**Six-axis desktop robot arm with a two-finger gripper**

**Who it is for**
- Teaching labs and hobbyists who build small camera-guided pick-and-place cells.
- A small workshop makes it to order for one customer at a time: one a year.
- Cost matters a great deal. This is a cheap arm, repaired by its owner with hand tools and no soldering.

**The work**
- Carry 50 g, in any pose the joints allow.
- Reach at least 430 mm from the shoulder joint to the fingertips when stretched out.
- Pick from the bench with the gripper straight down, 140 to 180 mm from the base's turning axis. The gripper may lean for picks out to 250 mm.
- Swing through at least 160° about the base.
- Grip objects up to 50 mm wide between faces that stay parallel.
- Speeds: 60°/s at the base, shoulder and both rolls; 120°/s at the elbow and wrist pitch. The gripper shuts within 0.5 s.

**Duty and surroundings**
- Stretched poses last a few seconds per pick. The arm may rest between picks.
- Indoors, dry, at room temperature.

**Size and mass**
- Base no larger than 150 x 130 mm on the bench, cables aside. The bench top may be drilled.
- Under 2.5 kg without the outside power supply, so that one hand can carry it to the cupboard.

**What it works with**
- A 12 V supply on the bench, 120 W at most.
- A computer that sends commands over Wi-Fi.
- Two cameras that watch the arm and the objects. The cell has no other sensors.

**Safety**
- One switch on the arm, out of its sweep, cuts every drive.

# The design

**What 50 g at full stretch really asks**

The payload is small; the arm's own motors are the load. I estimate the links beyond the elbow, with their centres' distance from it, as follows: forearm 475 g at 81 mm, wrist bracket 115 g at 172, wrist roll unit 185 g at 248, gripper 150 g at 318 and payload 50 g at 384. That sums to 0.171 kg m, or 1.7 N m at the elbow.

The worst shoulder pose is stretched level to the rear, where the 97 mm upper arm adds nearly its whole length: 2.6 N m. About the yaw axis, 39 mm from the shoulder, it is 3 N m. The controller refuses that pose, but the joints allow it, so the parts are sized for it.

**Bolted down, not ballasted**

The base measures 130 x 110 mm with its tabs and cable cradle. Standing free, even at the 150 x 130 mm limit, it would tip about an edge 65 mm from the axis, so 3 N m would need 3 / (9.81 x 0.065) = 4.7 kg in all. That breaks the 2.5 kg limit, so four M4 screws hold it to the bench.

**Link lengths from the bench picks**

The shoulder axis stands 217 mm above the bench. The links are 97 mm, 188 mm and about 200 mm from wrist pitch to fingertips. With the gripper straight down, the wrist axis is then about level with the shoulder. The upper arm works between upright and 45° forward, which puts the fingertips 122 to 196 mm from the yaw axis, with the jaws open or shut.

For the 250 mm pick the elbow stands 30 mm ahead of the yaw axis and 285 mm up. The distance to the object is √(220² + 285²) = 360 mm, and forearm and tool together give 385 with the jaws wide open.

**Which motor at which joint**

A bare NEMA 17 stepper holds about 0.5 N m, and half of that continuously. At the shoulder it would need a 5:1 reducer at full current, or 10:1 to hold for long. A 70 kg cm hobby servo has its gears inside, weighs 160 g and stalls at 6.9 N m, so it drives the upper arm directly. I rate each servo at a third of its stall torque for long work.

| Joint | Needs, N m | Rated | Peak |
|---|---|---|---|
| Shoulder | 2.6 | 2.3 | 6.9 |
| Elbow | 1.7 | 0.82 | 2.45 |
| Forearm roll, tool sideways | 0.4 | 0.26 | 0.53 |
| Wrist pitch | 0.4 | 0.82 | 2.45 |
| Wrist roll | 0.03 | 0.07 | 0.14 |

The large servo would hold the elbow for good, but it costs more and adds 100 g there. The duty is seconds, so the elbow keeps a 25 kg cm servo. Between picks the forearm lies on the crown of the shoulder plate with the servo supply off.

Yaw carries no weight, only inertia. At worst that is about 0.11 kg m², so reaching 60°/s in 0.6 s takes 0.19 N m of the stepper's rated 0.21.

**Keeping 3 N m off the yaw motor's shaft**

Bolting the turntable to the motor would be cheapest. But 3 N m on a 5 mm shaft is 32M/πd³ = 244 MPa, about where stainless steel yields. So a turned aluminium spindle runs in two 6902 bearings 21 mm apart, each taking about 3 / 0.021 = 143 N. A jaw coupling passes only torque.

At the forearm roll the moment at the motor's face is 0.73 N m, or 60 MPa in the shaft. There the motor's own bearings carry the wrist, which saves a housing. Motors of this size are commonly rated for 28 N at 20 mm from the face, or 0.56 N m, so this overloads them and their life is to be tested. The hub's set screw stays within reach in a 9.5 mm gap.

**Plates and boxes that a printer can make**

At one arm a year no mould pays, and milled links would cost more for strength we don't need. The links are filament prints, laid so that most layers run along the load. Parts that hold a stepper, the shoulder servo or the elbow servo are PETG, as is the base's shell. The upper arm is PLA, and so is the wrist bracket, whose servo works at half its rated torque.

The servo plates are 6 mm thick, with a window for the case and pockets for lock nuts. The upper arm is a 38 x 7 mm bar. At the shoulder horn, stall puts 6.9 / 0.011 / 4 = 157 N on each M3 screw. The screws bear on 3 mm of plastic, 17 MPa, so their holes are drilled to 3.1 mm and the screws share the load.

The roll hub is steel. The same hub at the tool is aluminium, because it hangs farther out from the elbow and carries less.

**A gripper whose faces stay parallel**

Fingers on single pivots, 76 mm behind the jaws, would each meet a 50 mm object turned by almost 20°. Each finger therefore hangs on a crank and a guide link, both 32 mm long, and moves without turning. The gap is 64 (sin θ − sin 2°), which is 55 mm at 64°.

One 13 kg cm servo turns one crank, and gear teeth turn the other. If one finger hits something fixed, all 1.27 N m can pass through the teeth: 85 N at 15 mm radius, about 53 MPa at the root. That is near the strength of PLA, so the cranks are milled 6061-T6. The pivots turn on brass bushes in reamed eyes. At rated torque the jaws press with at least 0.42 / 0.064 = 6.6 N, where 50 g on rubber needs about 0.5 N.

**Power, commands and cables**

A board in the base carries a Wi-Fi module, three stepper drivers and two 6 V, 8 A converters. One feeds the shoulder servo, 6 A at stall; the other feeds the three small servos, also 6 A together. Every motor has a keyed socket.

The leads run outside the links in wraps, with slack at each joint. The gripper's branch is 365 mm long where the worst pose needs 290. They join in an 18 mm trunk, which lies in a loose loop on the bench and is clamped at the back cover.

**Assembly and service**

The yaw motor is hung in the lower base. The housing, with its bearings and spindle already in, drops on until the coupling's jaws engage. Shoulder, forearm, wrist and gripper follow as finished groups. The board comes in from below on the base plate. With the cable clamp loosened, four screws free the back cover, which slides back along the trunk and opens the way to the plugs and the fuse.

**Check against the brief**

- Payload 50 g: the motors' torque is enough by estimate, for seconds. Elbow, shoulder and forearm roll then work above their rated torque and cannot stand there. The roll motor's bearings, loaded past their usual rating, are to be tested. Ball bearings' life falls with the cube of the load, so at full stretch these keep (0.56 / 0.73)³ = 45% of theirs, and the arm is there only for seconds. If they still wear loose, the forearm must grow to house bearings for the wrist.
- Reach: met, 482 mm with the jaws wide open and 500 mm shut.
- Straight-down picks: met, 122 to 196 mm. Leaning picks: met, to about 285 mm.
- Swing: the joint turns 180°. At bench level it is missed on one side, because the cable loop, about 140 mm across, takes roughly the last 40° unless it is laid elsewhere. It must lie off the base's back corner on the switch's side, in a guide that lets its slack run but keeps it clear of the switch; the trunk's new length is to be worked out.
- Grip: met, 55 mm, faces parallel.
- Speed: missed at the elbow when it lifts the stretched, loaded arm, where I expect about 110°/s against 120. A spring that takes 0.3 N m off the elbow servo should give 110 x (2.45 - 1.4) / (2.45 - 1.7) = 154°/s, which leaves room for links heavier than I estimate. The spring's anchors and its pull over the elbow's 150° are to be worked out. The elbow's speed and the others are to be tested; at its set 160°/s the gripper shuts in 62 / 160 = 0.39 s.
- Base: met, 130 x 110 mm. Mass: met by estimate, 1.88 kg.
- Supply: met by estimate, about 9 A (108 W) with everything stalled.
- Wi-Fi: provided on the board.
- Switch: met, with a limit in the controller. It cuts all seven drives. It is out of the sweep for picks in front, but an arm stretched to the rear would pass above that side of the base. The controller therefore refuses poses with the wrist axis or gripper behind the yaw axis. The elbow still crosses there to park, but no lower than 217 + 97 sin 10° - 20 = 214 mm above the bench, over a hand at the switch. With the arm turned 90° to one side, a tool rolled sideways could still reach about 200 mm toward the switch, whose wall is 49 mm from the yaw axis. So the controller also refuses poses with the point midway between the fingertips on the switch's side of that axis. Cable loop aside, this leaves straight-down picks about 170° of swing. There are no brakes, so an arm that is not parked sinks. A label above the switch warns users to keep their hands from under it.
- Repair: met, with spares from the workshop. The links and motors come off with screws and plugs, and the switch's wires push on. The supply socket's wires are soldered and the threaded inserts are melted in, which an owner can't redo with hand tools. So a spare socket comes with all three supply wires, their push-on ends and the board's plug, spare prints come with their inserts fitted, and spare motors with their full leads and plugs. A new lead still means opening the wraps, by hand.
- Surroundings: dry indoor air suits the prints and the board. PETG softens at about 80 °C, and how warm the steppers get in their printed boxes isn't shown; it is to be measured at work.
- Cost: not costed, so not shown to be low. Prints and hobby motors help, but the spindle, hubs and cranks are one-off metal parts. Parts and workshop hours are to be priced, and the buyer asked for a limit.

The steppers have no encoders or home switches. They are set by hand to marks, and placing accuracy depends on the cameras.

The model that follows has neither the elbow spring nor the cable loop's new place and guide. Both hold up its release, and so do the test of the roll motor's bearings, the steppers' temperatures and the cost.

design.py (build123d, millimetres) builds the pieces and their assembly, and ends with product, the parts list, where each made piece names the folder of its shop programs. Its other words: bodies: what moves as one, the first standing still; joins: how the copies of a body hold; joints: a tree, each at 0 in the pose drawn; flexible: thin and springy; stops: copies that meet at the end of a range; loops: pins that close a linkage; couples: gears, screws, belts and cables; cables: drawn only; order: each copy with the way it comes from, and how far; show: about six seconds of the product at work; stands: false if it is held, hung or bolted down; mounted: what a wall, door or bench holds; in_place: wound, tied or threaded where it sits; yearly: how many are made in a year; spec: the ratings, loads, sizes and flows of such a product; drives: what moves each axis; tools: tool points with their payload. Part 1 of 3:

FILE: design.py
"""Six-axis desktop robot arm: printed links, three NEMA 17 steppers, four hobby servos and a geared two-finger gripper."""
import math

from build123d import *


# ---- Pose, degrees
YAW = -4  # turntable, from the base's front
UPPER_ANGLE = 165  # upper arm, from level
FORE_ANGLE = 34.5  # forearm, from level
ROLL = 2  # forearm roll
PITCH = -96  # tool, from the forearm's line
TWIST = -62  # gripper about the tool's line
OPENING = 57  # gripper cranks, from the tool's line

# ---- Holes
M3_CLEAR, M4_CLEAR = 3.4, 4.5
SUNK_HEAD = 6.72  # ISO 10642 M3
M3_CLOSE = 3.1  # drilled, where a screw clocks a piece and carries its torque in shear
WASHER_T = 0.5  # ISO 7089 M3
SHAFT_DRILL = 4.8  # before the reamer, for a stepper's shaft
INSERT_D, INSERT_L = 4, 5  # M3 heat-set insert
M3_FLATS, M4_FLATS, NUT_POCKET = 5.5, 7, 3.5  # captive lock nuts behind the servos' ears
PILOT_29, PILOT_25, PILOT_22 = 2.3, 2, 1.7  # for thread-forming screws of 2.9, 2.5 and 2.2
FIT = 0.3  # in all, where a print is pushed together
PLAY = 0.2  # a side, round a bought unit and beside what turns
LEAD_IN = 0.5

# ---- NEMA 17 stepper, to its standard
NEMA_SIDE, NEMA_CORNER, NEMA_PITCH, NEMA_THREAD = 42.3, 4.5, 31, 4.5
NEMA_PILOT, NEMA_PILOT_H = 22, 2
SHAFT_D, SHAFT_FLAT = 5, 2  # the flat lies SHAFT_FLAT from the axis
# Lengths of the body, its two end caps, the shaft and its flat; the leads leave at lead from the rear face
YAW_STEPPER = dict(length=40, front=8, rear=9, lead=5, shaft=24, flat=20)
ROLL_STEPPER = dict(YAW_STEPPER, length=48)
TWIST_STEPPER = dict(length=20, front=5, rear=6, lead=3, shaft=22, flat=15)  # it only turns the hand, and every joint before it carries its weight

STANDARD = dict(length=40.4, width=20, axis=10.1, ears=54.5, ear_t=2.5, pitch=49.5, across=10, hole=4.4, rear=29.2, top=7.5, collar=13, collar_h=1.6,
                spline=5.9, teeth=25, tip=12.9, horn=20, horn_t=2.5, horn_hub=9, horn_face=14.5, horn_circle=14, lead=25, core=1.5)
LARGE = dict(length=65, width=30, axis=16, ears=83, ear_t=4, pitch=75, across=17, hole=4.8, rear=34, top=12, collar=18, collar_h=2,
             spline=8, teeth=15, tip=18.5, horn=30, horn_t=4, horn_hub=13, horn_face=20, horn_circle=22, lead=29, core=2)
WINDOW_PLAY = 0.5
GROMMET = (1.8, 6, 4)  # where the lead leaves the case
EAR_RIB, EAR_RIB_H = 1.2, 3  # on the output's side of each ear
RIB_RELIEF = 2  # the links' plates are notched for these ribs, so that the ears lie flat

# ---- Base
BASE_W, BASE_R, WALL = 98, 3, 2.5
LOWER_H = 85  # the seam, above the bench
UPPER_H, TOP_EDGE = 51, 1.5
RECESS_R, EAR_H = 13, 4.5  # scoops for the corner screws
CORNER_AT, POST_D, POST_R, SPIGOT_D, SPIGOT_H = 43.5, 9, 2, 7, 1.5
MARK_W, MARK_L, MARK_DEPTH = 0.8, 6, 0.6  # the three stepper axes are homed by hand to these marks
KEY_HOLE_D, KEY_HOLE_Z = 6.6, 12  # reaches the coupling's upper set screw; above the seam
FLOOR_T, FLOOR_FIELD = 4, 1  # the base plate comes off downward with the board
FOOT_X, FOOT_Y, FOOT_W = 57, 30, 16  # its tabs take four M4 bench screws
VENT_W, VENT_H, VENT_Z, VENT_PITCH, VENT_COUNT, VENT_Y = 3, 30, 40, 7, 6, 9
MOUNT_W, MOUNT_T, MOUNT_END, MOUNT_DROP, MOUNT_FILLET = 44, 4, 7, 22, 3  # motor plate; the motor's face lies MOUNT_DROP below the seam
MOUNT_SCREW_X, MOUNT_SCREW_DROP = 15, 4
LEDGE = 2.5  # under the motor plate's ends
BOARD_W, BOARD_D, BOARD_T, BOARD_Z, BOARD_R = 86, 76, 1.6, 7.5, 2
BOARD_HOLE, BOARD_EDGE, BOARD_BOSS = 3.2, 4, 8
# Sockets on the board: middle of the row of pins
PLUGS = {"elbow": (-28, 33), "wrist": (-16, 33), "gripper": (-4, 33), "shoulder": (9, 32), "power": (21, 32), "yaw": (-35, 25), "roll": (-21, 25), "twist": (-7, 25)}
XH_H, XH_PITCH, VH_H, VH_PITCH = 7, 2.5, 11, 3.96  # JST sockets
COVER_W, COVER_H, COVER_Z, COVER_SCREW_X, COVER_SCREW_Z = 91, 48, 33, 42.5, 18  # the back cover opens the way to the plugs and the fuse
SOCKET_X, SOCKET_Z = 26, 40  # supply socket in the back cover
SWITCH_Y, SWITCH_Z = -26, 36  # in the left wall, behind the arm's sweep
LABEL_W, LABEL_H, LABEL_T, LABEL_Z = 28, 16, 0.2, 54  # the warning above the switch, clear of the vents
TRUNK_D = 18
INLET_X, INLET_Z = -18, 38  # the trunk enters the back cover
CRADLE_W, CRADLE_D, CLAMP_EAR, CLAMP_SCREW_X = 38, 12, 3, 15  # and is clamped there
RIB_W, RIB_BITE = 3, 1  # a rib in cradle and clamp presses into its wrap

# ---- Yaw bearings and coupling, heights above the seam
RADIAL_BORE, RADIAL_OD, RADIAL_W = 15, 28, 7  # 6902
RADIAL_INNER, RADIAL_OUTER = 19.2, 19.3  # where its two rings are parted
RADIAL_Z, RADIAL_GAP, RADIAL_SHOULDER = 18.5, 14, 25
TOWER_WALL, WELL_Z, WELL_D = 5, 46, 52
HOUSING_PRESS, SHAFT_PRESS = 0.08, 0.01  # interference of the 6902 in the bored print, and on the spindle (k5)
SPINDLE_NECK, SPINDLE_NECK_H = 18.5, 0.5  # bears on the upper inner ring
SPINDLE_FLANGE, SPINDLE_FLANGE_T, SPINDLE_PILOT, SPINDLE_PILOT_H = 50, 5, 12, 2.5
STUB_D, STUB_PLAY, STUB_FLAT = 8, 0.02, 3.5  # the spindle's end in the coupling; the flat lies STUB_FLAT from the axis
COUPLING_D, COUPLING_L, COUPLING_HUB = 20, 25, 8  # jaw coupling
SPIDER_CORE, SPIDER_BORE, SPIDER_ARM, JAW_GAP = 10, 6, 4, 0.5
DOWEL_D, DOWEL_L, DOWEL_X = 3, 10, 10  # ISO 2338
CLIP_T, CLIP_GROOVE, CLIP_SLOT = 1, 14.3, 1.1  # DIN 471 15 x 1

# ---- Turntable and shoulder
DISC_D, DISC_T = 90, 3
DISC_SLOT = (30, 1.5, 0.6)  # along the angle's foot
ANGLE_H, ANGLE_T, ANGLE_FOOT, ANGLE_FOOT_T = 20, 4, 14, 4
ANGLE_SCREW_X, ANGLE_SCREW_Y = 19, 9
HEEL_L, HEEL_SCREW_X, HEEL_SCREW_Y = 20, 9.5, 15  # the plate's own foot, behind it
ROW_PITCH, ROW_Z = 19, 12  # the three screws at the plate's foot
PLATE_T = 6  # the links' plates
SHOULDER_W, LEAN, KNEE, SHOULDER_RISE = 55, 33, 17, 71
SHOULDER_CROWN = 21.2  # the parked forearm rests on it

# ---- Upper arm
UPPER_L, UPPER_W, UPPER_T, UPPER_DISC, UPPER_TAIL = 97, 38, 7, 74, 70
UPPER_BACKSET = 16  # behind the shoulder plate's face
ELBOW_BOSS, ELBOW_POCKET = 27, 2
HORN_KEY_HOLE = 7  # clears the horn's centre screw

# ---- Forearm
FORE_L = 188  # elbow to wrist pitch
ELBOW_W = 40
ANCHOR_X, ANCHOR_Y, ANCHOR_ANGLE = 39, -25, -35  # the cross branch is tied to the elbow plate here
ANCHOR_W, ANCHOR_T, ANCHOR_ROOT, ANCHOR_HEAD, ANCHOR_HEAD_L = 5, 3, 14, 8, 3  # a tab behind the wrap
FORK_L, FORK_T, FORK_CORNER, FORK_SCREW_X, FORK_SCREW_Y = 12.5, 3, 3, 56, 10
BACK_T = 4
ROLL_MOTOR_X = 116  # motor face, from the elbow
BOX_W, BOX_FRONT, BOX_R = 50, 3, 1
BOX_SLOT = 20  # for the leads
BOX_SPARE = 0.5  # behind the motor
POST_X, POST_Y, POST_PAD = 20.6, 21.6, 5.4  # corner screws
LID_T, LID_SCREW_Y = 1.5, 20.5
LID_WINDOW = 30  # behind the lid
LID_NOTCH = (1, 6)  # to lift the forearm's lid
LID_LINE, LID_LINE_DEPTH, LID_BORDER, LID_BAND = 0.6, 0.3, 6, (2.5, 5.5)  # grooves in the wrist's lid, from its front and its lower edge
TONGUE_L, TONGUE_W, TONGUE_H = 16, 1.6, 1.5  # they locate each box on what closes it
HUB_BOSS, HUB_BOSS_L, HUB_FLANGE, HUB_FLANGE_T, HUB_CIRCLE = 11, 10, 32, 2, 26
HUB_PILOT, HUB_PILOT_L = 8, 2
HUB_SET_Z, HUB_SET_ANGLE = 7, 225  # set screw, behind the flange's face

# ---- Wrist
BRACKET_W, BRACKET_L, BRACKET_T, BRACKET_FILLET = 48, 59.5, 10, 3
SWING_FLANGE_T, SWING_FILLET = 4, 3
SWING_T, SWING_POCKET = 7, 3
TWIST_MOTOR_X, WRIST_BOX_L, SWING_GAP = 76, 33.5, 1  # motor face, from the pitch axis; the box's depth behind it
TOOL_DISC_X, TOOL_DISC_D, TOOL_DISC_T = 101, 49, 5

# ---- Gripper: x along the tool from the pitch axis, y across the fingers, z toward the gears
GRIP_FOOT_D, GRIP_FOOT_T = 42, 3
PEG_D, PEG_H, PEG_CIRCLE, PEG_ANGLE = 4, 2, 30, 45  # they locate the foot on the tool disc
PEG_SLOT = 5  # the second peg only clocks it
LUG_W, LUG_SIDE, LUG_L, LUG_TIP, LUG_T = 19, 6, 11, 4, 8
LUG_SCREW_X, LUG_SCREW_Y, TENON_W, TENON_L = 113, 4.5, 8, 2
PALM_FRONT, PALM_T, PALM_NECK, PALM_EDGE, PALM_RING, PALM_R = -2.5, 5, 22, 4, 15, 3
GEAR_X, MODULE = 132, 1.5
TEETH, BACKLASH, SECTOR_TEETH = 20, 0.25, 7
GEAR_DISC, GEAR_Z, GEAR_T = 26, 0, 3.3
CUP_D, CUP_PLAY, HORN_PLAY = 23, 0.08, 0.1  # the drive crank's hub cups the horn and runs in the plate
IDLER_HUB = 10
CRANK_L, CRANK_ROOT, EYE_D = 32, 9, 8.5  # CRANK_ROOT: from the gear's axis to the arm's outer edge
LINK_X, LINK_Y, LINK_W, LINK_EYE = 153, 5.5, 5, 8
FINGER_T, FINGER_L, FINGER_W = 3.5, 26, 8
SHUT, OVERTRAVEL, WIDEST = 2, 4, 64  # cranks: the pads meet at SHUT, and the servo may be sent further to squeeze
JAW_L, PAD_W, PAD_T = 14, 3.3, 1.5
SPACER_D, SPACER_L = 6, 10
BUSH_D, BUSH_PLAY, BUSH_END_PLAY = 4.5, 0.04, 0.1  # the pivots' brass bushes, in reamed eyes
BUSH_COLLAR, BUSH_COLLAR_T, BUSH_SEAT, AXLE_SEAT = 7, 0.5, 6, 4.5

# ---- Harness
COIL_PAIR = 2
SUPPLY_WIRE = 2.4
HOLDER_W, HOLDER_L, HOLDER_MOUTH, HOLDER_BITE = 22, 15, 14, 0.3  # the cable clip
HOLDER_BOSS, HOLDER_BOSS_H, HOLDER_DIMPLE = 6, 0.8, 2
CROSS_D = 9  # the wrap along the forearm
TIE_W, TIE_T, TIE_HEAD = 3.6, 1.2, (6.4, 6.2, 4.6)
SMALL_TIE_W, SMALL_TIE_T, SMALL_TIE_HEAD = 2.5, 1, (4.7, 5, 3.6)

GX_THREAD, GX_FRONT, GX_FLANGE, GX_FLANGE_T, GX_BACK, GX_INSIDE = 20, 13, 24, 2.5, 8.5, 17
GX_CUP, GX_PIN, GX_PINS, GX_NUT, GX_NUT_T, GX_NUT_Z = 5, 2.5, 11, 23, 2, 2
ROCKER_RIM, ROCKER_CUT, ROCKER_DEPTH, ROCKER_TAB, ROCKER_TAB_AT = (21, 15, 2), (19.4, 13), 12.5, (0.8, 4.8, 7.5), (0, 7)  # the cut-out is 0.2 longer in a thick wall
CLIP_LUG, CLIP_BACK, CLIP_GAP, CLIP_EAR, CLIP_HOLE = 3.6, 2.2, 3.3, 3.4, 1.7

# ---- Sizes that follow from these
INSIDE_W = BASE_W - 2 * WALL
MOUNT_L = INSIDE_W - FIT
RADIAL_TOP = RADIAL_Z + 2 * RADIAL_W + RADIAL_GAP
GROOVE_Z = RADIAL_Z - CLIP_SLOT
JOURNAL_Z = KEY_HOLE_Z + COUPLING_HUB / 2  # the coupling's upper hub stops here
SPINDLE_Z = JOURNAL_Z - COUPLING_HUB
FLANGE_Z = RADIAL_TOP + SPINDLE_NECK_H
SPINDLE_TOP = FLANGE_Z + SPINDLE_FLANGE_T
DISC_Z = LOWER_H + SPINDLE_TOP + DISC_T
DOWEL_TOP = DOWEL_L - SPINDLE_FLANGE_T - DISC_T  # above the turntable
SET_ANGLE = -90 - YAW  # at rest the coupling's upper set screw faces the key hole
SHOULDER_FOOT = SHOULDER_W / math.cos(math.radians(LEAN))
BACK_X = ROLL_MOTOR_X - ROLL_STEPPER["length"] - BOX_SPARE  # where the forearm's box meets its back plate
SWING_X = TWIST_MOTOR_X - WRIST_BOX_L - SWING_GAP  # where the wrist's box meets the swing plate
SWING_Z = STANDARD["horn_face"] - SWING_POCKET + SWING_T / 2  # the tool's line, behind the bracket's face
GEAR_Y = MODULE * TEETH / 2
PALM_X = TOOL_DISC_X + TOOL_DISC_T + GRIP_FOOT_T
PALM_BACK = PALM_FRONT - PALM_T
GRIP_SERVO_Z = PALM_BACK - SPACER_L
HORN_Z = GRIP_SERVO_Z + STANDARD["horn_face"]
GEAR_TOP = GEAR_Z + GEAR_T
BUSH_TOP = GEAR_TOP + BUSH_END_PLAY / 2
FINGER_Z = GEAR_Z - BUSH_END_PLAY / 2 - BUSH_COLLAR_T
KNUCKLE = (LINK_X - GEAR_X, GEAR_Y - LINK_Y)  # from a finger's crank pivot to its link pivot
JAW_END = KNUCKLE[0] + FINGER_L + FINGER_W / 2
JAW_FACE = GEAR_Y + CRANK_L * math.sin(math.radians(SHUT)) - PAD_T


def grid(x, y):
    return [(i * x, j * y) for i in (-1, 1) for j in (-1, 1)]


def polar(radius, degrees):
    return radius * math.cos(math.radians(degrees)), radius * math.sin(math.radians(degrees))


def ring(diameter, count=4):
    return [polar(diameter / 2, k * 360 / count) for k in range(count)]


def ear_holes(servo):
    """The two holes at the far end of the case, then the two at the lead's end."""
    return [(x + servo["axis"] - servo["length"] / 2, y) for x, y in grid(servo["pitch"] / 2, servo["across"] / 2)]


CORNERS = grid(CORNER_AT, CORNER_AT)
NEMA_HOLES = grid(NEMA_PITCH / 2, NEMA_PITCH / 2)
BOARD_HOLES = grid(BOARD_W / 2 - BOARD_EDGE, BOARD_D / 2 - BOARD_EDGE)
ANGLE_SCREWS = [(-ANGLE_SCREW_X, -ANGLE_SCREW_Y), (ANGLE_SCREW_X, -ANGLE_SCREW_Y)]
HEEL_SCREWS = [(-HEEL_SCREW_X, HEEL_SCREW_Y), (HEEL_SCREW_X, HEEL_SCREW_Y)]
DOWELS = [(DOWEL_X, -ANGLE_SCREW_Y), (0, HEEL_SCREW_Y)]  # one in the angle, one in the heel
COVER_SCREWS = [(x, COVER_Z + z) for x, z in grid(COVER_SCREW_X, COVER_SCREW_Z)]
ROW = [(k * ROW_PITCH, ROW_Z) for k in (-1, 0, 1)]
FORK_SCREWS = [(FORK_SCREW_X, -FORK_SCREW_Y), (FORK_SCREW_X, FORK_SCREW_Y)]
POSTS = grid(POST_X, POST_Y)
LUG_SCREWS = [(LUG_SCREW_X, -LUG_SCREW_Y), (LUG_SCREW_X, LUG_SCREW_Y)]
LINK_PIVOTS = [(LINK_X, -LINK_Y), (LINK_X, LINK_Y)]
PEGS = [polar(PEG_CIRCLE / 2, PEG_ANGLE + a) for a in (0, 180)]
GRIP_EARS = [(GEAR_X + y, x - GEAR_Y) for x, y in ear_holes(STANDARD)]
CLAMP_SCREWS = [(-CLAMP_SCREW_X, 0), (CLAMP_SCREW_X, 0)]
UP = (Align.CENTER, Align.CENTER, Align.MIN)
DOWN = (Align.CENTER, Align.CENTER, Align.MAX)

# ---- Frames. In a link's frame x runs along it and z points to the servos' rear covers; ALONG turns z onto x.
ALONG, FLIP = Rot(0, 90, 0), Rot(180, 0, 0)
SEAM = Pos(0, 0, LOWER_H)
YAW_MOTOR = SEAM * Pos(0, 0, -MOUNT_DROP) * Rot(0, 0, -90)
SPINDLE = SEAM * Rot(0, 0, YAW)
UPPER_HUB = SPINDLE * Pos(0, 0, JOURNAL_Z) * Rot(0, 0, SET_ANGLE) * FLIP
LOWER_HUB = SPINDLE * Pos(0, 0, JOURNAL_Z - COUPLING_L) * Rot(0, 0, SET_ANGLE + 90)
TABLE = Pos(0, 0, DISC_Z) * Rot(0, 0, YAW)
SIDE = TABLE * Rot(90, 0, 0)
SERVO_ON_PLATE = Pos(0, KNEE) * Rot(0, 0, 90 + LEAN) * Pos(SHOULDER_RISE, 0)
SHOULDER = SIDE * SERVO_ON_PLATE
UPPER = SHOULDER * Rot(0, 0, UPPER_ANGLE - 90 - LEAN)
ELBOW = UPPER * Pos(UPPER_L, 0)
FORE = ELBOW * Rot(0, 0, FORE_ANGLE - UPPER_ANGLE)
ELBOW_SERVO = FORE * Rot(0, 0, 180)
ANCHOR_ON_PLATE = Pos(ANCHOR_X, ANCHOR_Y) * Rot(0, 0, ANCHOR_ANGLE)
ANCHOR = FORE * ANCHOR_ON_PLATE
ROLL_MOTOR = FORE * Pos(ROLL_MOTOR_X, 0, -PLATE_T / 2) * ALONG
WRIST = FORE * Pos(0, 0, -PLATE_T / 2) * Rot(ROLL, 0, 0) * Pos(FORE_L, 0, BRACKET_W / 2)
HUB_ON_BRACKET = Pos(HUB_FLANGE_T - BRACKET_L, 0, -BRACKET_W / 2) * ALONG
ROLL_HUB = WRIST * HUB_ON_BRACKET
PITCHED = WRIST * Rot(0, 0, PITCH)
SWING = PITCHED * Pos(0, 0, -SWING_Z)
TWIST_MOTOR = SWING * Pos(TWIST_MOTOR_X, 0) * ALONG
HAND = SWING * Rot(TWIST, 0, 0)
TOOL_HUB = HAND * Pos(TOOL_DISC_X, 0) * ALONG
GRIP_SERVO = HAND * Location(Plane((GEAR_X, -GEAR_Y, GRIP_SERVO_Z), x_dir=(0, 1, 0), z_dir=(0, 0, -1)))
DRIVE_CRANK = HAND * Pos(GEAR_X, -GEAR_Y) * Rot(0, 0, -OPENING)
IDLE_CRANK = HAND * Pos(GEAR_X, GEAR_Y) * Rot(0, 0, OPENING)
GRIP_HORN = DRIVE_CRANK * Pos(0, 0, GRIP_SERVO_Z) * FLIP
NEAR_LINK = HAND * Pos(LINK_PIVOTS[0]) * Rot(0, 0, -OPENING)
FAR_LINK = HAND * Pos(LINK_PIVOTS[1]) * Rot(0, 0, OPENING)
NEAR_FINGER = DRIVE_CRANK * Pos(CRANK_L, 0) * Rot(0, 0, OPENING)
FAR_FINGER = IDLE_CRANK * Pos(CRANK_L, 0) * Rot(0, 0, -OPENING)
FRONT_WALL = Location(Plane((0, -BASE_W / 2, 0), x_dir=(1, 0, 0), z_dir=(0, -1, 0)))  # on a wall y is up and z points out
BACK_WALL = Rot(0, 0, 180) * FRONT_WALL
LEFT_WALL = Rot(0, 0, -90) * FRONT_WALL
SOCKET = BACK_WALL * Pos(-SOCKET_X, SOCKET_Z, -WALL) * Rot(0, 0, 90)
SWITCH = LEFT_WALL * Pos(-SWITCH_Y, SWITCH_Z)
LABEL = LEFT_WALL * Pos(-SWITCH_Y, LABEL_Z)
CRADLE = Pos(INLET_X, (BASE_W + CRADLE_D) / 2, INLET_Z)
MOUNT_SCREWS = [wall * Pos(x, LOWER_H - MOUNT_SCREW_DROP) for wall in (FRONT_WALL, BACK_WALL) for x in (-MOUNT_SCREW_X, MOUNT_SCREW_X)]
LID_SCREWS = [Pos(-BOX_W / 2, y) * Rot(0, -90, 0) for y in (-LID_SCREW_Y, LID_SCREW_Y)]
HUB_SET = Pos(0, 0, -HUB_SET_Z) * Rot(0, 0, HUB_SET_ANGLE) * Pos(HUB_BOSS / 2, 0) * ALONG
COUPLING_SET = Pos(COUPLING_D / 2, 0, COUPLING_HUB / 2) * ALONG


# ---- Features that several pieces share
def ear_ribs(servo, width, deeper=0):
    """The wedges that stiffen a servo's two ears, below z = 0; wider and deeper, their notches."""
    ear, case = servo["ears"] / 2, servo["length"] / 2
    with BuildPart() as ribs:
        with BuildSketch(Plane.XZ), Locations((servo["axis"] - case, -deeper)):
            Polygon((-ear, 0), (-case, -EAR_RIB_H), (case, -EAR_RIB_H), (ear, 0), (ear, servo["ear_t"]), (-ear, servo["ear_t"]), align=None)
        extrude(amount=width / 2, both=True)
    return ribs.part


def servo_seat(servo, hole, flats):
    """The case's window with its lead-in, the ribs' notches, the four ear holes and their nuts' pockets, about the output's axis, through a link's plate."""
    middle = servo["axis"] - servo["length"] / 2
    with BuildPart() as seat:
        with BuildSketch():
            with Locations((middle, 0)):
                RectangleRounded(servo["length"] + WINDOW_PLAY, servo["width"] + WINDOW_PLAY, 0.8)
            with Locations(*ear_holes(servo)):
                Circle(hole / 2)
        extrude(amount=-PLATE_T)
        for z, wider in ((0, LEAD_IN), (-LEAD_IN, 0)):
            with BuildSketch(Plane.XY.offset(z)), Locations((middle, 0)):
                RectangleRounded(servo["length"] + WINDOW_PLAY + 2 * wider, servo["width"] + WINDOW_PLAY + 2 * wider, 0.8 + wider)
        loft(ruled=True)
        add(ear_ribs(servo, RIB_RELIEF, FIT))
        with BuildSketch(Plane.XY.offset(-PLATE_T)):
            with Locations(*ear_holes(servo)):
                RegularPolygon((flats + FIT) / 2, 6, major_radius=False, rotation=30)
        extrude(amount=NUT_POCKET)
    return seat.part


def horn_holes(servo, count=4):
    with BuildSketch() as holes:
        Circle(HORN_KEY_HOLE / 2)
        with Locations(*ring(servo["horn_circle"], count)):
            Circle(M3_CLOSE / 2)
    return holes.sketch


def nema_holes():
    """NEMA 17 face: pilot 22 and four M3 on a square of 31."""
    with BuildSketch() as holes:
        Circle(NEMA_PILOT / 2 + PLAY)
        with Locations(*NEMA_HOLES):
            Circle(M3_CLEAR / 2)
    return holes.sketch


def nema_outline(play=0):
    with BuildSketch() as outline:
        Rectangle(NEMA_SIDE + 2 * play, NEMA_SIDE + 2 * play)
        chamfer(outline.vertices(), NEMA_CORNER + play / 2)
    return outline.sketch


def tongues(play=0):
    """At the rear of the two closed walls of a stepper's box; with play, their grooves."""
    with BuildSketch() as outline:
        with PolarLocations(NEMA_SIDE / 2 + PLAY + TONGUE_W / 2, 2, angular_range=180):
            Rectangle(TONGUE_W + play, TONGUE_L + play)
    return outline.sketch


def pocket(diameter, depth):
    """A round seat from z = 0 downward, with a lead-in."""
    with BuildPart() as seat:
        Cylinder(diameter / 2, depth, align=DOWN)
        Cone(diameter / 2, diameter / 2 + LEAD_IN, LEAD_IN, align=DOWN)
    return seat.part


def break_edges(part, z, size=0.4):
    """The outer edges of the flat face at height z, chamfered."""
    face = part.faces().filter_by(Plane.XY).filter_by(lambda f: abs(f.center().Z - z) < 0.01).sort_by(SortBy.AREA)[-1]
    chamfer(face.outer_wire().edges(), size)


# ---- Base
def make_base_plate():
    with BuildPart() as plate:
        with BuildSketch():
            RectangleRounded(BASE_W, BASE_W, BASE_R)
            with Locations((0, -FOOT_Y), (0, FOOT_Y)):
                SlotCenterToCenter(2 * FOOT_X, FOOT_W)
            with Locations(*grid(FOOT_X, FOOT_Y)):
                Circle(M4_CLEAR / 2, mode=Mode.SUBTRACT)
        extrude(amount=FLOOR_T)
        with BuildSketch(Plane.XY.offset(FLOOR_T)):  # a raised field finds the walls and the corner posts
            RectangleRounded(INSIDE_W - FIT, 2 * CORNER_AT - POST_D - FIT, 1)
        extrude(amount=FLOOR_FIELD)
        break_edges(plate, FLOOR_T + FLOOR_FIELD)
        with Locations(*[(x, y, FLOOR_T) for x, y in BOARD_HOLES]):
            Cylinder(BOARD_BOSS / 2, BOARD_Z - FLOOR_T, align=UP)
        with Locations(*[(x, y, BOARD_Z) for x, y in BOARD_HOLES]):
            Hole(INSERT_D / 2, INSERT_L + 1)
        with Locations(*[Pos(p) * FLIP for p in CORNERS]):
            CounterSinkHole(M3_CLEAR / 2, SUNK_HEAD / 2, FLOOR_T, counter_sink_angle=90)
    return plate.part


def trunk_seat(length):
    """The trunk's bore along z, about the middle of its rib."""
    with BuildPart() as seat:
        Cylinder(TRUNK_D / 2, length)
        Cylinder(TRUNK_D / 2, RIB_W, mode=Mode.SUBTRACT)
        for turned in (Pos(), FLIP):
            with Locations(turned * Pos(0, 0, RIB_W / 2)):
                Cone(TRUNK_D / 2 - RIB_BITE, TRUNK_D / 2, RIB_BITE, align=DOWN)
        Cylinder(TRUNK_D / 2 - RIB_BITE, RIB_W)
    return seat.part


def make_lower_base():
    with BuildPart() as base:
        with BuildSketch(Plane.XY.offset(FLOOR_T)):
            RectangleRounded(BASE_W, BASE_W, BASE_R)
        extrude(amount=LOWER_H - FLOOR_T)
        with BuildSketch():
            Rectangle(INSIDE_W, INSIDE_W)
            with Locations(*grid(CORNER_AT + POST_D / 2, CORNER_AT + POST_D / 2)):
                RectangleRounded(2 * POST_D, 2 * POST_D, POST_R, mode=Mode.SUBTRACT)  # corner posts
        extrude(amount=LOWER_H, mode=Mode.SUBTRACT)
        with Locations(*[(x, y, LOWER_H) for x, y in CORNERS]):
            Cone(SPIGOT_D / 2, SPIGOT_D / 2 - 0.3, SPIGOT_H, align=UP)  # spigots that centre the housing
            with Locations((0, 0, SPIGOT_H)):
                Hole(INSERT_D / 2, INSERT_L + 2)
        with Locations(*[Pos(x, y, FLOOR_T) * FLIP for x, y in CORNERS]):
            Hole(INSERT_D / 2, INSERT_L + 2)
        seat = LOWER_H - MOUNT_DROP
        with BuildSketch(Plane.YZ):  # cradles for the motor plate
            Polygon((INSIDE_W / 2, seat + LEDGE), (INSIDE_W / 2 - LEDGE, seat + LEDGE), (INSIDE_W / 2 - LEDGE, seat - 1), (INSIDE_W / 2, seat - 1 - LEDGE), align=None)
            mirror(about=Plane.YZ)
        extrude(amount=MOUNT_W / 2 + LEDGE, both=True)
        with Locations((0, 0, seat)):
            Box(MOUNT_W + 2 * PLAY, INSIDE_W, MOUNT_DROP, align=UP, mode=Mode.SUBTRACT)
        with Locations(*MOUNT_SCREWS):
            Hole(M3_CLEAR / 2, WALL + 0.1)
        with Locations(BACK_WALL * Pos(0, COVER_Z)):
            Box(COVER_W + FIT, COVER_H + FIT, WALL, align=DOWN, mode=Mode.SUBTRACT)  # the cover lies flush, on the two rear posts
        with Locations(*spots(BACK_WALL, COVER_SCREWS, -WALL)):
            Hole(PILOT_29 / 2, POST_D - 1.2)
        with Locations(SWITCH):
            Box(*ROCKER_CUT, WALL, align=DOWN, mode=Mode.SUBTRACT)  # cut-out of a 21 x 15 rocker switch
        with BuildSketch(Plane.YZ):
            with Locations((VENT_Y, VENT_Z)):
                with GridLocations(VENT_PITCH, 0, VENT_COUNT, 1):
                    SlotOverall(VENT_H, VENT_W, rotation=90)
        extrude(amount=BASE_W / 2, both=True, mode=Mode.SUBTRACT)
    return base.part


def make_back_cover():
    """Carries the supply socket and the trunk's cradle; with the clamp loose, it slides back along the trunk."""
    with BuildPart() as cover:
        with Locations(BACK_WALL * Pos(0, COVER_Z)):
            Box(COVER_W, COVER_H, WALL, align=DOWN)
        chamfer(cover.edges().group_by(Axis.Y)[0], LEAD_IN)
        with Locations(CRADLE):
            Box(CRADLE_W, CRADLE_D, INLET_Z - COVER_Z + COVER_H / 2, align=DOWN)
            with Locations(*CLAMP_SCREWS):
                Hole(PILOT_29 / 2, 9)
            with Locations(Rot(-90, 0, 0)):
                add(trunk_seat(CRADLE_D + 2 * WALL), mode=Mode.SUBTRACT)
                with Locations((0, 0, CRADLE_D / 2)):
                    add(pocket(TRUNK_D, 2 * LEAD_IN), mode=Mode.SUBTRACT)
        with Locations(SOCKET):
            Cylinder(GX_THREAD / 2 + PLAY, WALL, align=UP, mode=Mode.SUBTRACT)  # GX20 panel hole
        with Locations(*spots(BACK_WALL, COVER_SCREWS)):
            Hole(1.6, WALL)
    return cover.part


def make_base_housing():
    corners = grid(BASE_W / 2, BASE_W / 2)
    with BuildPart() as housing:
        with BuildSketch():
            RectangleRounded(BASE_W, BASE_W, BASE_R)
        extrude(amount=UPPER_H)
        break_edges(housing, UPPER_H, TOP_EDGE)
        with Locations(*[(x, y, EAR_H) for x, y in corners]):
            Cylinder(RECESS_R, UPPER_H, align=UP, mode=Mode.SUBTRACT)
        with BuildSketch():
            Rectangle(INSIDE_W, INSIDE_W)
            with Locations(*corners):
                Circle(RECESS_R + WALL, mode=Mode.SUBTRACT)
        extrude(amount=UPPER_H - WALL, mode=Mode.SUBTRACT)
        for z, radius in ((RADIAL_Z, RADIAL_OD / 2 + TOWER_WALL), (WELL_Z - WALL, WELL_D / 2 + WALL)):  # bearing tower
            with Locations((0, 0, z)):
                Cylinder(radius, UPPER_H - WALL - z, align=UP)
        with BuildSketch(Plane.XY.offset(RADIAL_Z)):  # ribs from the tower to the corners
            for angle in (45, 135):
                Rectangle(BASE_W * math.sqrt(2) - 2 * RECESS_R - WALL, WALL, rotation=angle)
        extrude(amount=UPPER_H - WALL - RADIAL_Z)
        with Locations((0, 0, UPPER_H)):
            Hole(WELL_D / 2, UPPER_H - WELL_Z)
            Hole(RADIAL_SHOULDER / 2)
        with Locations((0, 0, WELL_Z)):  # seats of the two 6902, each against the shoulder between them
            add(pocket(RADIAL_OD - HOUSING_PRESS, WELL_Z - RADIAL_TOP + RADIAL_W), mode=Mode.SUBTRACT)
        with Locations(Pos(0, 0, RADIAL_Z) * FLIP):
            add(pocket(RADIAL_OD - HOUSING_PRESS, RADIAL_W), mode=Mode.SUBTRACT)
        with Locations(*CORNERS):
            Cylinder(SPIGOT_D / 2 + FIT / 2, SPIGOT_H + FIT, align=UP, mode=Mode.SUBTRACT)
            Cylinder(M3_CLEAR / 2, EAR_H, align=UP, mode=Mode.SUBTRACT)
        with Locations(FRONT_WALL * Pos(0, KEY_HOLE_Z)):
            Hole(KEY_HOLE_D / 2, WALL + 1)
        with Locations(FRONT_WALL * Pos(0, UPPER_H - TOP_EDGE / 2, -TOP_EDGE / 2) * Rot(-45, 0, 0)):
            Box(MARK_W, MARK_L, 2 * MARK_DEPTH, mode=Mode.SUBTRACT)
    return housing.part


def make_motor_plate():
    """A stirrup that hangs the yaw motor below its coupling."""
    with BuildPart() as plate:
        with BuildSketch(Plane.YZ) as section:
            Rectangle(MOUNT_L, MOUNT_DROP, align=(Align.CENTER, Align.MAX))
            Rectangle(MOUNT_L - 2 * MOUNT_END, MOUNT_DROP - MOUNT_T, align=(Align.CENTER, Align.MAX), mode=Mode.SUBTRACT)
            fillet(section.vertices().group_by(Axis.Y)[1], MOUNT_FILLET)
        extrude(amount=MOUNT_W / 2, both=True)
        chamfer(plate.edges().filter_by(Axis.Y).group_by(Axis.Z)[0], LEAD_IN)
        extrude(Pos(0, 0, -MOUNT_DROP) * nema_holes(), amount=MOUNT_T, mode=Mode.SUBTRACT)
        with Locations(*[SEAM.inverse() * screw * Pos(0, 0, -WALL) for screw in MOUNT_SCREWS]):
            Hole(INSERT_D / 2, MOUNT_END + 0.2)
    return plate.part


def make_cable_clamp():
    """Holds the trunk down in its cradle."""
    with BuildPart() as clamp:
        with BuildSketch(Plane.XZ):
            Circle(TRUNK_D / 2 + WALL)
            Rectangle(CRADLE_W, 2 * CLAMP_EAR)
            split(bisect_by=Plane.XZ, keep=Keep.BOTTOM)
        extrude(amount=CRADLE_D / 2 - PLAY, both=True)
        add(Rot(-90, 0, 0) * trunk_seat(CRADLE_D), mode=Mode.SUBTRACT)
        with Locations(*CLAMP_SCREWS):
            Hole(M3_CLEAR / 2)
    return clamp.part


def make_controller_board():
    with BuildPart() as board:
        with BuildSketch():
            RectangleRounded(BOARD_W, BOARD_D, BOARD_R)
            with Locations(*BOARD_HOLES):
                Circle(BOARD_HOLE / 2, mode=Mode.SUBTRACT)
        extrude(amount=BOARD_T)
    return board.part


def make_bearing_spacer():
    """Stands between the inner rings; its waist keeps it near the middle of the housing until the spindle is in."""
    bore, end, waist = (RADIAL_BORE + FIT) / 2, SPINDLE_NECK / 2, RADIAL_SHOULDER / 2 - LEAD_IN
    rise = RADIAL_GAP / 2 - 1
    with BuildPart() as spacer:
        with BuildSketch(Plane.XZ):
            Polygon((bore, 0), (end, 0), (end, 1), (waist, rise), (waist, RADIAL_GAP - rise), (end, RADIAL_GAP - 1), (end, RADIAL_GAP), (bore, RADIAL_GAP), align=None)
        revolve(axis=Axis.Z)
    return spacer.part


def spindle_profile():
    """Radius and height of the spindle's corners, from its lower end to its pilot."""
    stub, journal, groove, neck, flange, pilot = (d / 2 for d in (STUB_D - STUB_PLAY, RADIAL_BORE + SHAFT_PRESS, CLIP_GROOVE, SPINDLE_NECK, SPINDLE_FLANGE, SPINDLE_PILOT))
    top = SPINDLE_TOP + SPINDLE_PILOT_H
    return [(stub - LEAD_IN, SPINDLE_Z), (stub, SPINDLE_Z + LEAD_IN), (stub, JOURNAL_Z), (journal - LEAD_IN, JOURNAL_Z), (journal, JOURNAL_Z + LEAD_IN),
            (journal, GROOVE_Z), (groove, GROOVE_Z), (groove, RADIAL_Z), (journal, RADIAL_Z),
            (journal, RADIAL_TOP), (neck, RADIAL_TOP), (neck, FLANGE_Z),
            (flange, FLANGE_Z), (flange, SPINDLE_TOP), (pilot, SPINDLE_TOP), (pilot, top - LEAD_IN), (pilot - LEAD_IN, top)]


def make_spindle():
    profile = spindle_profile()
    with BuildPart() as spindle:
        with BuildSketch(Plane.XZ):
            Polygon((0, SPINDLE_Z), *profile, (0, profile[-1][1]), align=None)
        revolve(axis=Axis.Z)
        with Locations(Rot(0, 0, SET_ANGLE) * Pos(STUB_FLAT, 0, SPINDLE_Z)):
            Box(STUB_D, STUB_D, COUPLING_HUB - 1, align=(Align.MIN, Align.CENTER, Align.MIN), mode=Mode.SUBTRACT)  # for the set screw
        with Locations(*[(x, y, SPINDLE_TOP) for x, y in ANGLE_SCREWS + HEEL_SCREWS]):
            Hole(1.5, SPINDLE_FLANGE_T)  # M3
        with Locations(*[(x, y, SPINDLE_TOP) for x, y in DOWELS]):
            Hole(DOWEL_D / 2, SPINDLE_FLANGE_T)  # H7
    return spindle.part


# ---- Turntable, shoulder and upper arm
def make_turntable():
    """Clamped between the spindle's flange and the shoulder's two feet."""
    with BuildPart() as table:
        Cylinder(DISC_D / 2, DISC_T, align=DOWN)
        break_edges(table, 0, 0.6)
        with Locations(Pos(0, 0, -DISC_T) * FLIP):
            add(pocket(SPINDLE_PILOT + FIT, DISC_T), mode=Mode.SUBTRACT)
            with Locations(*[(x, -y) for x, y in DOWELS]):
                add(pocket(DOWEL_D + 2 * PLAY, DISC_T), mode=Mode.SUBTRACT)  # the pilot centres the disc, and the dowels pass through
        with Locations(*ANGLE_SCREWS, *HEEL_SCREWS):
            Hole(M3_CLEAR / 2)
        with Locations((0, -ANGLE_FOOT)):
            Box(*DISC_SLOT, align=(Align.CENTER, Align.MAX, Align.MAX), mode=Mode.SUBTRACT)
        with Locations((0, MARK_L - DISC_D / 2)):
            Box(MARK_W, MARK_L, MARK_DEPTH, align=DOWN, mode=Mode.SUBTRACT)
    return table.part


def make_shoulder_angle():
    with BuildPart() as angle:
        with BuildSketch(Plane.YZ) as section:
            Rectangle(ANGLE_T, ANGLE_H, align=(Align.MAX, Align.MIN))
            Rectangle(ANGLE_FOOT, ANGLE_FOOT_T, align=(Align.MAX, Align.MIN))
            fillet(section.vertices().sort_by_distance((-ANGLE_T, ANGLE_FOOT_T))[0], 1.5)
            chamfer([section.vertices().sort_by_distance(p)[0] for p in ((-ANGLE_T, ANGLE_H), (-ANGLE_FOOT, ANGLE_FOOT_T))], 0.6)
        extrude(amount=SHOULDER_FOOT / 2, both=True)
        with Locations(*[Pos(x, -ANGLE_T, z) * Rot(90, 0, 0) for x, z in ROW], *[Pos(x, y, ANGLE_FOOT_T) for x, y in ANGLE_SCREWS]):
            CounterSinkHole(M3_CLEAR / 2, SUNK_HEAD / 2, ANGLE_T, counter_sink_angle=90)
        with Locations(Pos(DOWELS[0]) * FLIP):
            add(pocket(DOWEL_D + PLAY, DOWEL_TOP + LEAD_IN), mode=Mode.SUBTRACT)
    return angle.part


def make_shoulder_plate():
    half = SHOULDER_FOOT / 2
    right, crown, left = [(SERVO_ON_PLATE * Pos(SHOULDER_CROWN, 0) * Pos(polar(SHOULDER_W / 2, a))).position for a in (-90, 0, 90)]
    with BuildPart() as plate:
        with BuildSketch():
            with BuildLine():
                Polyline(left, (-half, KNEE), (-half, 0), (half, 0), (half, KNEE), right)
                ThreePointArc(right, crown, left)
            make_face()
            with Locations(*ROW):
                Circle(M3_CLEAR / 2, mode=Mode.SUBTRACT)
        extrude(amount=-PLATE_T)
        break_edges(plate, 0)
        add(SERVO_ON_PLATE * servo_seat(LARGE, M4_CLEAR, M4_FLATS), mode=Mode.SUBTRACT)
        with Locations((0, 0, -PLATE_T)):
            Box(SHOULDER_FOOT, ANGLE_FOOT_T, HEEL_L - PLATE_T, align=(Align.CENTER, Align.MIN, Align.MAX))
        fillet(plate.edges().filter_by(Axis.X).sort_by_distance((0, ANGLE_FOOT_T, -PLATE_T))[0], 3)
        with Locations(*[Rot(-90, 0, 0) * Pos(x, y, ANGLE_FOOT_T) for x, y in HEEL_SCREWS]):
            CounterSinkHole(M3_CLEAR / 2, SUNK_HEAD / 2, ANGLE_FOOT_T, counter_sink_angle=90)
        with Locations(Rot(-90, 0, 0) * Pos(DOWELS[1]) * FLIP):
            add(pocket(DOWEL_D + PLAY, DOWEL_TOP + LEAD_IN), mode=Mode.SUBTRACT)
    return plate.part


def make_upper_arm():
    boss_z = ELBOW_POCKET - STANDARD["horn_face"]
    with BuildPart() as arm:
        with BuildSketch(Plane.XY.offset(-UPPER_BACKSET)):
            with Locations((-UPPER_TAIL, 0)):
                SlotOverall(UPPER_TAIL + UPPER_L + UPPER_W / 2, UPPER_W, align=(Align.MIN, Align.CENTER))
            Circle(UPPER_DISC / 2)
        extrude(amount=-UPPER_T)
        break_edges(arm, -UPPER_BACKSET - UPPER_T)
        with Locations((UPPER_L, 0, boss_z)):
            Cylinder(ELBOW_BOSS / 2, UPPER_BACKSET + boss_z, align=DOWN)
            add(pocket(STANDARD["horn"] + FIT, ELBOW_POCKET), mode=Mode.SUBTRACT)
        with Locations((0, 0, -UPPER_BACKSET)):
            add(pocket(LARGE["horn"] + FIT, LARGE["horn_face"] - UPPER_BACKSET), mode=Mode.SUBTRACT)
        for holes in (horn_holes(LARGE), Pos(UPPER_L, 0) * horn_holes(STANDARD)):
            extrude(holes, amount=-UPPER_BACKSET - UPPER_T, mode=Mode.SUBTRACT)
    return arm.part


# ---- Forearm and wrist
def make_elbow_plate():
    with BuildPart() as plate:
        with BuildSketch():
            Circle(ELBOW_W / 2)
            Rectangle(BACK_X - BACK_T, ELBOW_W, align=(Align.MIN, Align.CENTER))
            with Locations(*FORK_SCREWS):
                Circle(M3_CLEAR / 2, mode=Mode.SUBTRACT)
        extrude(amount=-PLATE_T)
        break_edges(plate, 0)
        with BuildSketch(), Locations(ANCHOR_ON_PLATE * Pos(SMALL_TIE_W, 0)):  # the tie's tab, with a head that keeps it on
            Rectangle(ANCHOR_ROOT + SMALL_TIE_W, ANCHOR_W, align=(Align.MAX, Align.CENTER))
            RectangleRounded(ANCHOR_HEAD_L, ANCHOR_HEAD, 1, align=(Align.MIN, Align.CENTER))
        extrude(amount=-ANCHOR_T)
        add(Rot(0, 0, 180) * servo_seat(STANDARD, M3_CLEAR, M3_FLATS), mode=Mode.SUBTRACT)
    return plate.part


def make_box_back():
    """Closes the forearm's box; its fork takes the elbow plate."""
    slot = PLATE_T + FIT
    with BuildPart() as back:
        with BuildSketch():
            RectangleRounded(BOX_W, BOX_W, BOX_R)
        extrude(amount=-BACK_T)
        break_edges(back, 0)
        with BuildSketch(Plane.XZ) as fork:
            with Locations((0, -BACK_T)):
                Rectangle(PLATE_T + 2 * FORK_T, FORK_L, align=(Align.CENTER, Align.MAX))
                Rectangle(slot, FORK_L, align=(Align.CENTER, Align.MAX), mode=Mode.SUBTRACT)
            chamfer(fork.vertices().group_by(Axis.Y)[0], LEAD_IN)
        extrude(amount=ELBOW_W / 2, both=True)
        with Locations(*[Pos(0, y, -BACK_T - FORK_L) * Rot(45, 0, 0) for y in (-ELBOW_W / 2, ELBOW_W / 2)]):
            Box(BOX_W, FORK_CORNER * math.sqrt(2), FORK_CORNER * math.sqrt(2), mode=Mode.SUBTRACT)
        extrude(tongues(FIT), amount=-TONGUE_H - FIT, mode=Mode.SUBTRACT)
        with Locations(*[Pos(0, y, x - BACK_X) * ALONG for x, y in FORK_SCREWS]):
            Cylinder(M3_CLEAR / 2, BOX_W, mode=Mode.SUBTRACT)
        with Locations(*[Pos(x, y, -BACK_T) * FLIP for x, y in POSTS]):
            CounterSinkHole(1.4, 2.5, BACK_T, counter_sink_angle=90)
    return back.part


def stepper_box(depth, pilot, pads=0):
    """Front wall above z = 0; open at the back, at the lid's side, and below for the leads."""
    with BuildPart() as box:
        with BuildSketch(Plane.XY.offset(BOX_FRONT)):
            RectangleRounded(BOX_W, BOX_W, BOX_R)
            with Locations((-BOX_W / 2, 0)):
                Rectangle(2 * LID_T, BOX_W, mode=Mode.SUBTRACT)
        extrude(amount=-BOX_FRONT - depth)
        with BuildSketch():
            add(nema_outline(PLAY))
            Rectangle(BOX_W / 2, LID_WINDOW, align=(Align.MAX, Align.CENTER))
            Rectangle(BOX_SLOT, BOX_W / 2, align=(Align.CENTER, Align.MAX))
        extrude(amount=-depth, mode=Mode.SUBTRACT)
        extrude(nema_holes(), amount=BOX_FRONT, mode=Mode.SUBTRACT)
        extrude(Pos(0, 0, -depth) * tongues(), amount=-pads - TONGUE_H)
        chamfer(box.faces().group_by(Axis.Z)[0].edges(), FIT)
        with Locations((0, BOX_W / 2, BOX_FRONT)):
            Box(MARK_W, 2 * MARK_DEPTH, 2 * MARK_L, mode=Mode.SUBTRACT)  # home mark, on the upper side
        if pads:
            with Locations(*[(x, y, -depth) for x, y in POSTS]):
                Cylinder(POST_PAD / 2, pads, align=DOWN)
        with Locations(*[Pos(x, y, -depth - pads) * FLIP for x, y in POSTS]):
            Hole(pilot / 2, 14)
        with Locations(*LID_SCREWS):
            Hole(PILOT_22 / 2, 7.2)
    return box.part


def box_lid(depth):
    with BuildPart() as lid:
        with BuildSketch(Plane.XY.offset(BOX_FRONT)):
            RectangleRounded(BOX_W, BOX_W, BOX_R)
            with Locations((-BOX_W / 2, 0)):
                Rectangle(2 * LID_T, BOX_W, mode=Mode.INTERSECT)
        extrude(amount=-BOX_FRONT - depth)
        with Locations((LID_T - BOX_W / 2, 0, -PLAY)):  # a raised field finds the box's window
            Box(LID_T, LID_WINDOW - 2 * PLAY, depth - PLAY, align=(Align.MIN, Align.CENTER, Align.MAX))
        with Locations(*LID_SCREWS):
            Hole(1.2, LID_T)
    return lid.part


def make_forearm_box():
    return stepper_box(ROLL_MOTOR_X - BACK_X, PILOT_25)


def make_forearm_lid():
    depth = ROLL_MOTOR_X - BACK_X
    with BuildPart() as lid:
        add(box_lid(depth))
        with Locations((-BOX_W / 2, BOX_W / 2, -depth / 2)):
            Box(LID_T, *LID_NOTCH, align=(Align.MIN, Align.MAX, Align.CENTER), mode=Mode.SUBTRACT)
    return lid.part


def make_wrist_box():
    return stepper_box(WRIST_BOX_L, PILOT_29, SWING_GAP)


def make_wrist_lid():
    border = BOX_FRONT - LID_BORDER
    with BuildPart() as lid:
        add(box_lid(WRIST_BOX_L))
        with BuildSketch(Plane.YZ.offset(-BOX_W / 2)):
            with Locations((LID_BAND[0] - BOX_W / 2, border)):
                Rectangle(BOX_W, LID_LINE, align=(Align.MIN, Align.CENTER))
            with Locations(*[(y - BOX_W / 2, border) for y in LID_BAND]):
                Rectangle(LID_LINE, WRIST_BOX_L, align=(Align.MIN, Align.MAX))
        extrude(amount=LID_LINE_DEPTH, mode=Mode.SUBTRACT)
    return lid.part


def hub_profile():
    """Radius and height of the hub's corners, from the boss's end to the pilot's."""
    boss, flange, pilot, end, edge = HUB_BOSS / 2, HUB_FLANGE / 2, HUB_PILOT / 2, -HUB_FLANGE_T - HUB_BOSS_L, 0.3
    return [(boss - edge, end), (boss, end + edge), (boss, -HUB_FLANGE_T), (flange, -HUB_FLANGE_T), (flange, 0),
            (pilot, 0), (pilot, HUB_PILOT_L - edge), (pilot - edge, HUB_PILOT_L)]


def make_flanged_hub():
    profile = hub_profile()
    with BuildPart() as hub:
        with BuildSketch(Plane.XZ):
            Polygon((0, profile[0][1]), *profile, (0, HUB_PILOT_L), align=None)
        revolve(axis=Axis.Z)
        with Locations(Pos(0, 0, profile[0][1]) * FLIP):
            add(pocket(SHAFT_D, HUB_PILOT_L - profile[0][1]), mode=Mode.SUBTRACT)  # H7 for the motor's shaft
        with Locations(*ring(HUB_CIRCLE)):
            Hole(M3_CLEAR / 2)
        with Locations(HUB_SET):
            Hole(1.5, HUB_BOSS / 2)  # M3
    return hub.part


def make_wrist_bracket():
    inner = BRACKET_T - BRACKET_L
    with BuildPart() as bracket:
        with BuildSketch():
            Circle(BRACKET_W / 2)
            Rectangle(BRACKET_L, BRACKET_W, align=(Align.MAX, Align.CENTER))
        extrude(amount=-PLATE_T)
        with Locations((-BRACKET_L, 0)):
            Box(BRACKET_T, BRACKET_W, BRACKET_W, align=(Align.MIN, Align.CENTER, Align.MAX))
        fillet(bracket.edges().filter_by(Axis.Y).sort_by_distance((inner, 0, -PLATE_T))[0], BRACKET_FILLET)
        chamfer(bracket.edges().filter_by(Axis.X).group_by(Axis.Z)[0], BRACKET_FILLET)
        break_edges(bracket, 0)
        with Locations(Pos(inner, 0) * Rot(0, 45, 0)):
            Box(0.8, BRACKET_W, 0.8, mode=Mode.SUBTRACT)  # crease between flange and plate
        with Locations((-BRACKET_L, BRACKET_W / 2, -BRACKET_W / 2)):
            Box(2 * MARK_L, 2 * MARK_DEPTH, MARK_W, mode=Mode.SUBTRACT)  # home mark, in line with the forearm box's at no roll
        add(servo_seat(STANDARD, M3_CLEAR, M3_FLATS), mode=Mode.SUBTRACT)
        with Locations(HUB_ON_BRACKET * FLIP):
            with Locations((0, 0, HUB_FLANGE_T)):
                add(pocket(HUB_FLANGE + 2 * PLAY, HUB_FLANGE_T), mode=Mode.SUBTRACT)
            Hole((HUB_PILOT + FIT) / 2, BRACKET_T)
            with Locations(*ring(HUB_CIRCLE)):
                Hole(INSERT_D / 2, INSERT_L + 2)
    return bracket.part

def make_swing_plate():
    flange_x = SWING_X - SWING_FLANGE_T
    with BuildPart() as swing:
        with BuildSketch():
            Circle(BOX_W / 2)
            Rectangle(flange_x, BOX_W, align=(Align.MIN, Align.CENTER))
        extrude(amount=SWING_T / 2, both=True)
        with BuildSketch(Plane.YZ.offset(flange_x)):
            RectangleRounded(BOX_W, BOX_W, BOX_R)
        extrude(amount=SWING_FLANGE_T)
        fillet([swing.edges().filter_by(Axis.Y).sort_by_distance((flange_x, 0, z))[0] for z in (-SWING_T / 2, SWING_T / 2)], SWING_FILLET)
        with Locations((0, 0, SWING_T / 2)):
            add(pocket(STANDARD["horn"] + FIT, SWING_POCKET), mode=Mode.SUBTRACT)
        extrude(horn_holes(STANDARD), amount=SWING_T, both=True, mode=Mode.SUBTRACT)
        with Locations(*[Pos(SWING_X, 0) * ALONG * Pos(p) for p in POSTS]):
            Hole(1.6, SWING_FLANGE_T)
        extrude(Pos(SWING_X, 0) * ALONG * tongues(FIT), amount=-TONGUE_H - FIT, mode=Mode.SUBTRACT)
    return swing.part


# ---- Gripper
def make_tool_disc():
    with BuildPart() as disc:
        Cylinder(TOOL_DISC_D / 2, TOOL_DISC_T, align=UP)
        chamfer(disc.edges().filter_by(GeomType.CIRCLE), 0.4)
        with Locations(*[(x, y, TOOL_DISC_T) for x, y in PEGS]):
            Cylinder(PEG_D / 2, PEG_H, align=UP)
        chamfer(disc.edges().group_by(Axis.Z)[-1], LEAD_IN)
        with Locations(FLIP):
            add(pocket(HUB_PILOT + FIT, TOOL_DISC_T), mode=Mode.SUBTRACT)
        with Locations(*ring(HUB_CIRCLE)):
            Hole(M3_CLEAR / 2)
        with Locations((-TOOL_DISC_D / 2, 0)):
            Box(2 * MARK_DEPTH, MARK_W, TOOL_DISC_T, align=UP, mode=Mode.SUBTRACT)  # home mark, in line with the wrist box's at a twist of -90
    return disc.part


def make_gripper_foot():
    with BuildPart() as foot:
        with BuildSketch(Pos(PALM_X, 0) * ALONG):
            Circle(GRIP_FOOT_D / 2)
            with Locations(*ring(HUB_CIRCLE)):
                Circle(M3_CLEAR / 2, mode=Mode.SUBTRACT)
            with Locations(PEGS[0]):
                Circle((PEG_D + PLAY) / 2, mode=Mode.SUBTRACT)
            with Locations(PEGS[1]):
                SlotOverall(PEG_SLOT, PEG_D + PLAY, rotation=PEG_ANGLE, mode=Mode.SUBTRACT)
            with Locations((-PALM_FRONT, 0)):
                Rectangle(PALM_T + PLAY, TENON_W + FIT, align=(Align.MIN, Align.CENTER), mode=Mode.SUBTRACT)  # takes the plate's tenon
        extrude(amount=-GRIP_FOOT_T)
        with BuildSketch(Plane.XY.offset(PALM_FRONT)) as lug:  # it narrows between the two gears
            side = [(PALM_X, LUG_W / 2), (PALM_X + LUG_SIDE, LUG_W / 2), (PALM_X + LUG_L, LUG_TIP / 2)]
            Polygon(*[(x, -y) for x, y in side], *side[::-1], align=None)
            fillet(lug.vertices().filter_by_position(Axis.X, PALM_X + 1, GEAR_X), PALM_R)
            with Locations(*LUG_SCREWS):
                Circle(INSERT_D / 2, mode=Mode.SUBTRACT)
        extrude(amount=LUG_T)
    return foot.part


def make_gripper_plate():
    rear, front = GEAR_X - STANDARD["across"] / 2 - PALM_EDGE, GEAR_X + STANDARD["across"] / 2 + PALM_EDGE
    near, far, cheek, waist = GRIP_EARS[0][1] - PALM_EDGE, GEAR_Y + IDLER_HUB / 2 + 1, -GEAR_Y - PALM_EDGE, -GEAR_Y - PALM_RING
    neck, throat, chin = PALM_NECK / 2, LUG_SCREW_X + 1, GEAR_X + PALM_RING
    nose, tip = LINK_Y + PALM_EDGE + LEAD_IN, LINK_X + PALM_EDGE + LEAD_IN
    with BuildPart() as plate:
        with BuildSketch(Plane.XY.offset(PALM_FRONT)) as outline:
            Polygon((PALM_X, neck), (PALM_X, -neck), (throat, -neck), (rear, waist), (rear, near), (front, near), (front, waist - PALM_EDGE), (chin, cheek), (chin, -nose),
                    (tip, -nose), (tip, nose), (chin, nose), (front - PALM_EDGE, far), (rear + PALM_EDGE, far), (throat, neck), align=None)
            fillet(outline.vertices().filter_by_position(Axis.X, PALM_X + 1, tip), PALM_R)
            with Locations((PALM_X, 0)):
                Rectangle(2 * TENON_L, TENON_W)
            chamfer(outline.vertices().group_by(Axis.X)[0], LEAD_IN)
        extrude(amount=-PALM_T)
        with BuildSketch(Plane.XY.offset(PALM_FRONT)), Locations((GEAR_X, waist)):  # window over the servo
            RectangleRounded(STANDARD["across"], waist - near - 2 * PALM_EDGE, PALM_R / 2, align=(Align.CENTER, Align.MAX))
        extrude(amount=-PALM_T, mode=Mode.SUBTRACT)
        with Locations(*[(x, y, PALM_FRONT) for x, y in LINK_PIVOTS]):
            Cylinder(LINK_EYE / 2, FINGER_Z - PALM_FRONT, align=UP)  # posts under the guide links
        with Locations((GEAR_X, -GEAR_Y, PALM_FRONT)):
            add(pocket(CUP_D, PALM_T), mode=Mode.SUBTRACT)  # reamed in one jig with the idler's hole: the two set the gears' centres
        with Locations(*LINK_PIVOTS, (GEAR_X, GEAR_Y)):
            Hole(BUSH_D / 2)
        with Locations(*GRIP_EARS, *LUG_SCREWS):
            Hole(M3_CLEAR / 2)
    return plate.part


def gear_sector(first):
    """Involute teeth of 20 degrees, counter-clockwise from the tooth at the angle first."""
    pitch, step = MODULE * TEETH / 2, 360 / TEETH
    base, root, tip = pitch * math.cos(math.radians(20)), pitch - 1.25 * MODULE, pitch + MODULE
    involute = lambda r: math.degrees(math.tan(math.acos(base / r)) - math.acos(base / r))
    half = lambda r: step / 4 - math.degrees(BACKLASH / 4 / pitch) + involute(pitch) - involute(r)
    flanks = [[[polar(r, first + k * step + side * half(r)) for r in (base, pitch, tip)] for side in (-1, 1)] for k in range(SECTOR_TEETH)]
    with BuildSketch() as sector:
        with BuildLine():
            Polyline(flanks[-1][1][0], polar(GEAR_DISC / 2, first + SECTOR_TEETH * step), (0, 0), polar(GEAR_DISC / 2, first - step), flanks[0][0][0])
            for rising, falling in flanks:
                ThreePointArc(*rising)
                Line(rising[-1], falling[-1])
                ThreePointArc(*falling)
            for k in range(SECTOR_TEETH - 1):  # round roots
                ThreePointArc(flanks[k][1][0], polar(root, first + (k + 0.5) * step), flanks[k + 1][0][0])
        make_face()
    return sector.sketch


def geared_crank(first, outward, hub, hub_end, holes):
    """outward: the side, +1 or -1 in y, on which the arm widens; its other edge passes the guide link."""
    with BuildPart() as crank:
        with BuildSketch(Plane.XY.offset(GEAR_Z)):
            Circle(GEAR_DISC / 2)
            add(gear_sector(first))
            Polygon(*[(0, -outward * EYE_D / 2), (CRANK_L, -outward * EYE_D / 2), (CRANK_L, outward * EYE_D / 2), (0, outward * CRANK_ROOT)][::outward], align=None)
            with Locations((CRANK_L, 0)):
                Circle(EYE_D / 2)
        extrude(amount=GEAR_T)
        with Locations((0, 0, GEAR_Z)):
            Cylinder(hub / 2, GEAR_Z - hub_end, align=DOWN)
        with Locations((CRANK_L, 0)):
            Hole(BUSH_D / 2)
        extrude(holes, amount=SPACER_L, both=True, mode=Mode.SUBTRACT)
    return crank.part


def make_drive_crank():
    with BuildPart() as crank:
        add(geared_crank(90 - 360 / TEETH, -1, CUP_D - CUP_PLAY, PALM_BACK + PLAY, horn_holes(STANDARD, 2)))
        with Locations((0, 0, HORN_Z)):
            Cylinder((STANDARD["horn"] + HORN_PLAY) / 2, PALM_T, align=DOWN, mode=Mode.SUBTRACT)  # centres the horn, and with it the servo
    return crank.part


def make_idle_crank():
    with BuildSketch() as bore:
        Circle(BUSH_D / 2)
    return geared_crank(-90 - (SECTOR_TEETH - 1.5) * 360 / TEETH, 1, IDLER_HUB, PALM_FRONT + GEAR_Z - FINGER_Z, bore.sketch)
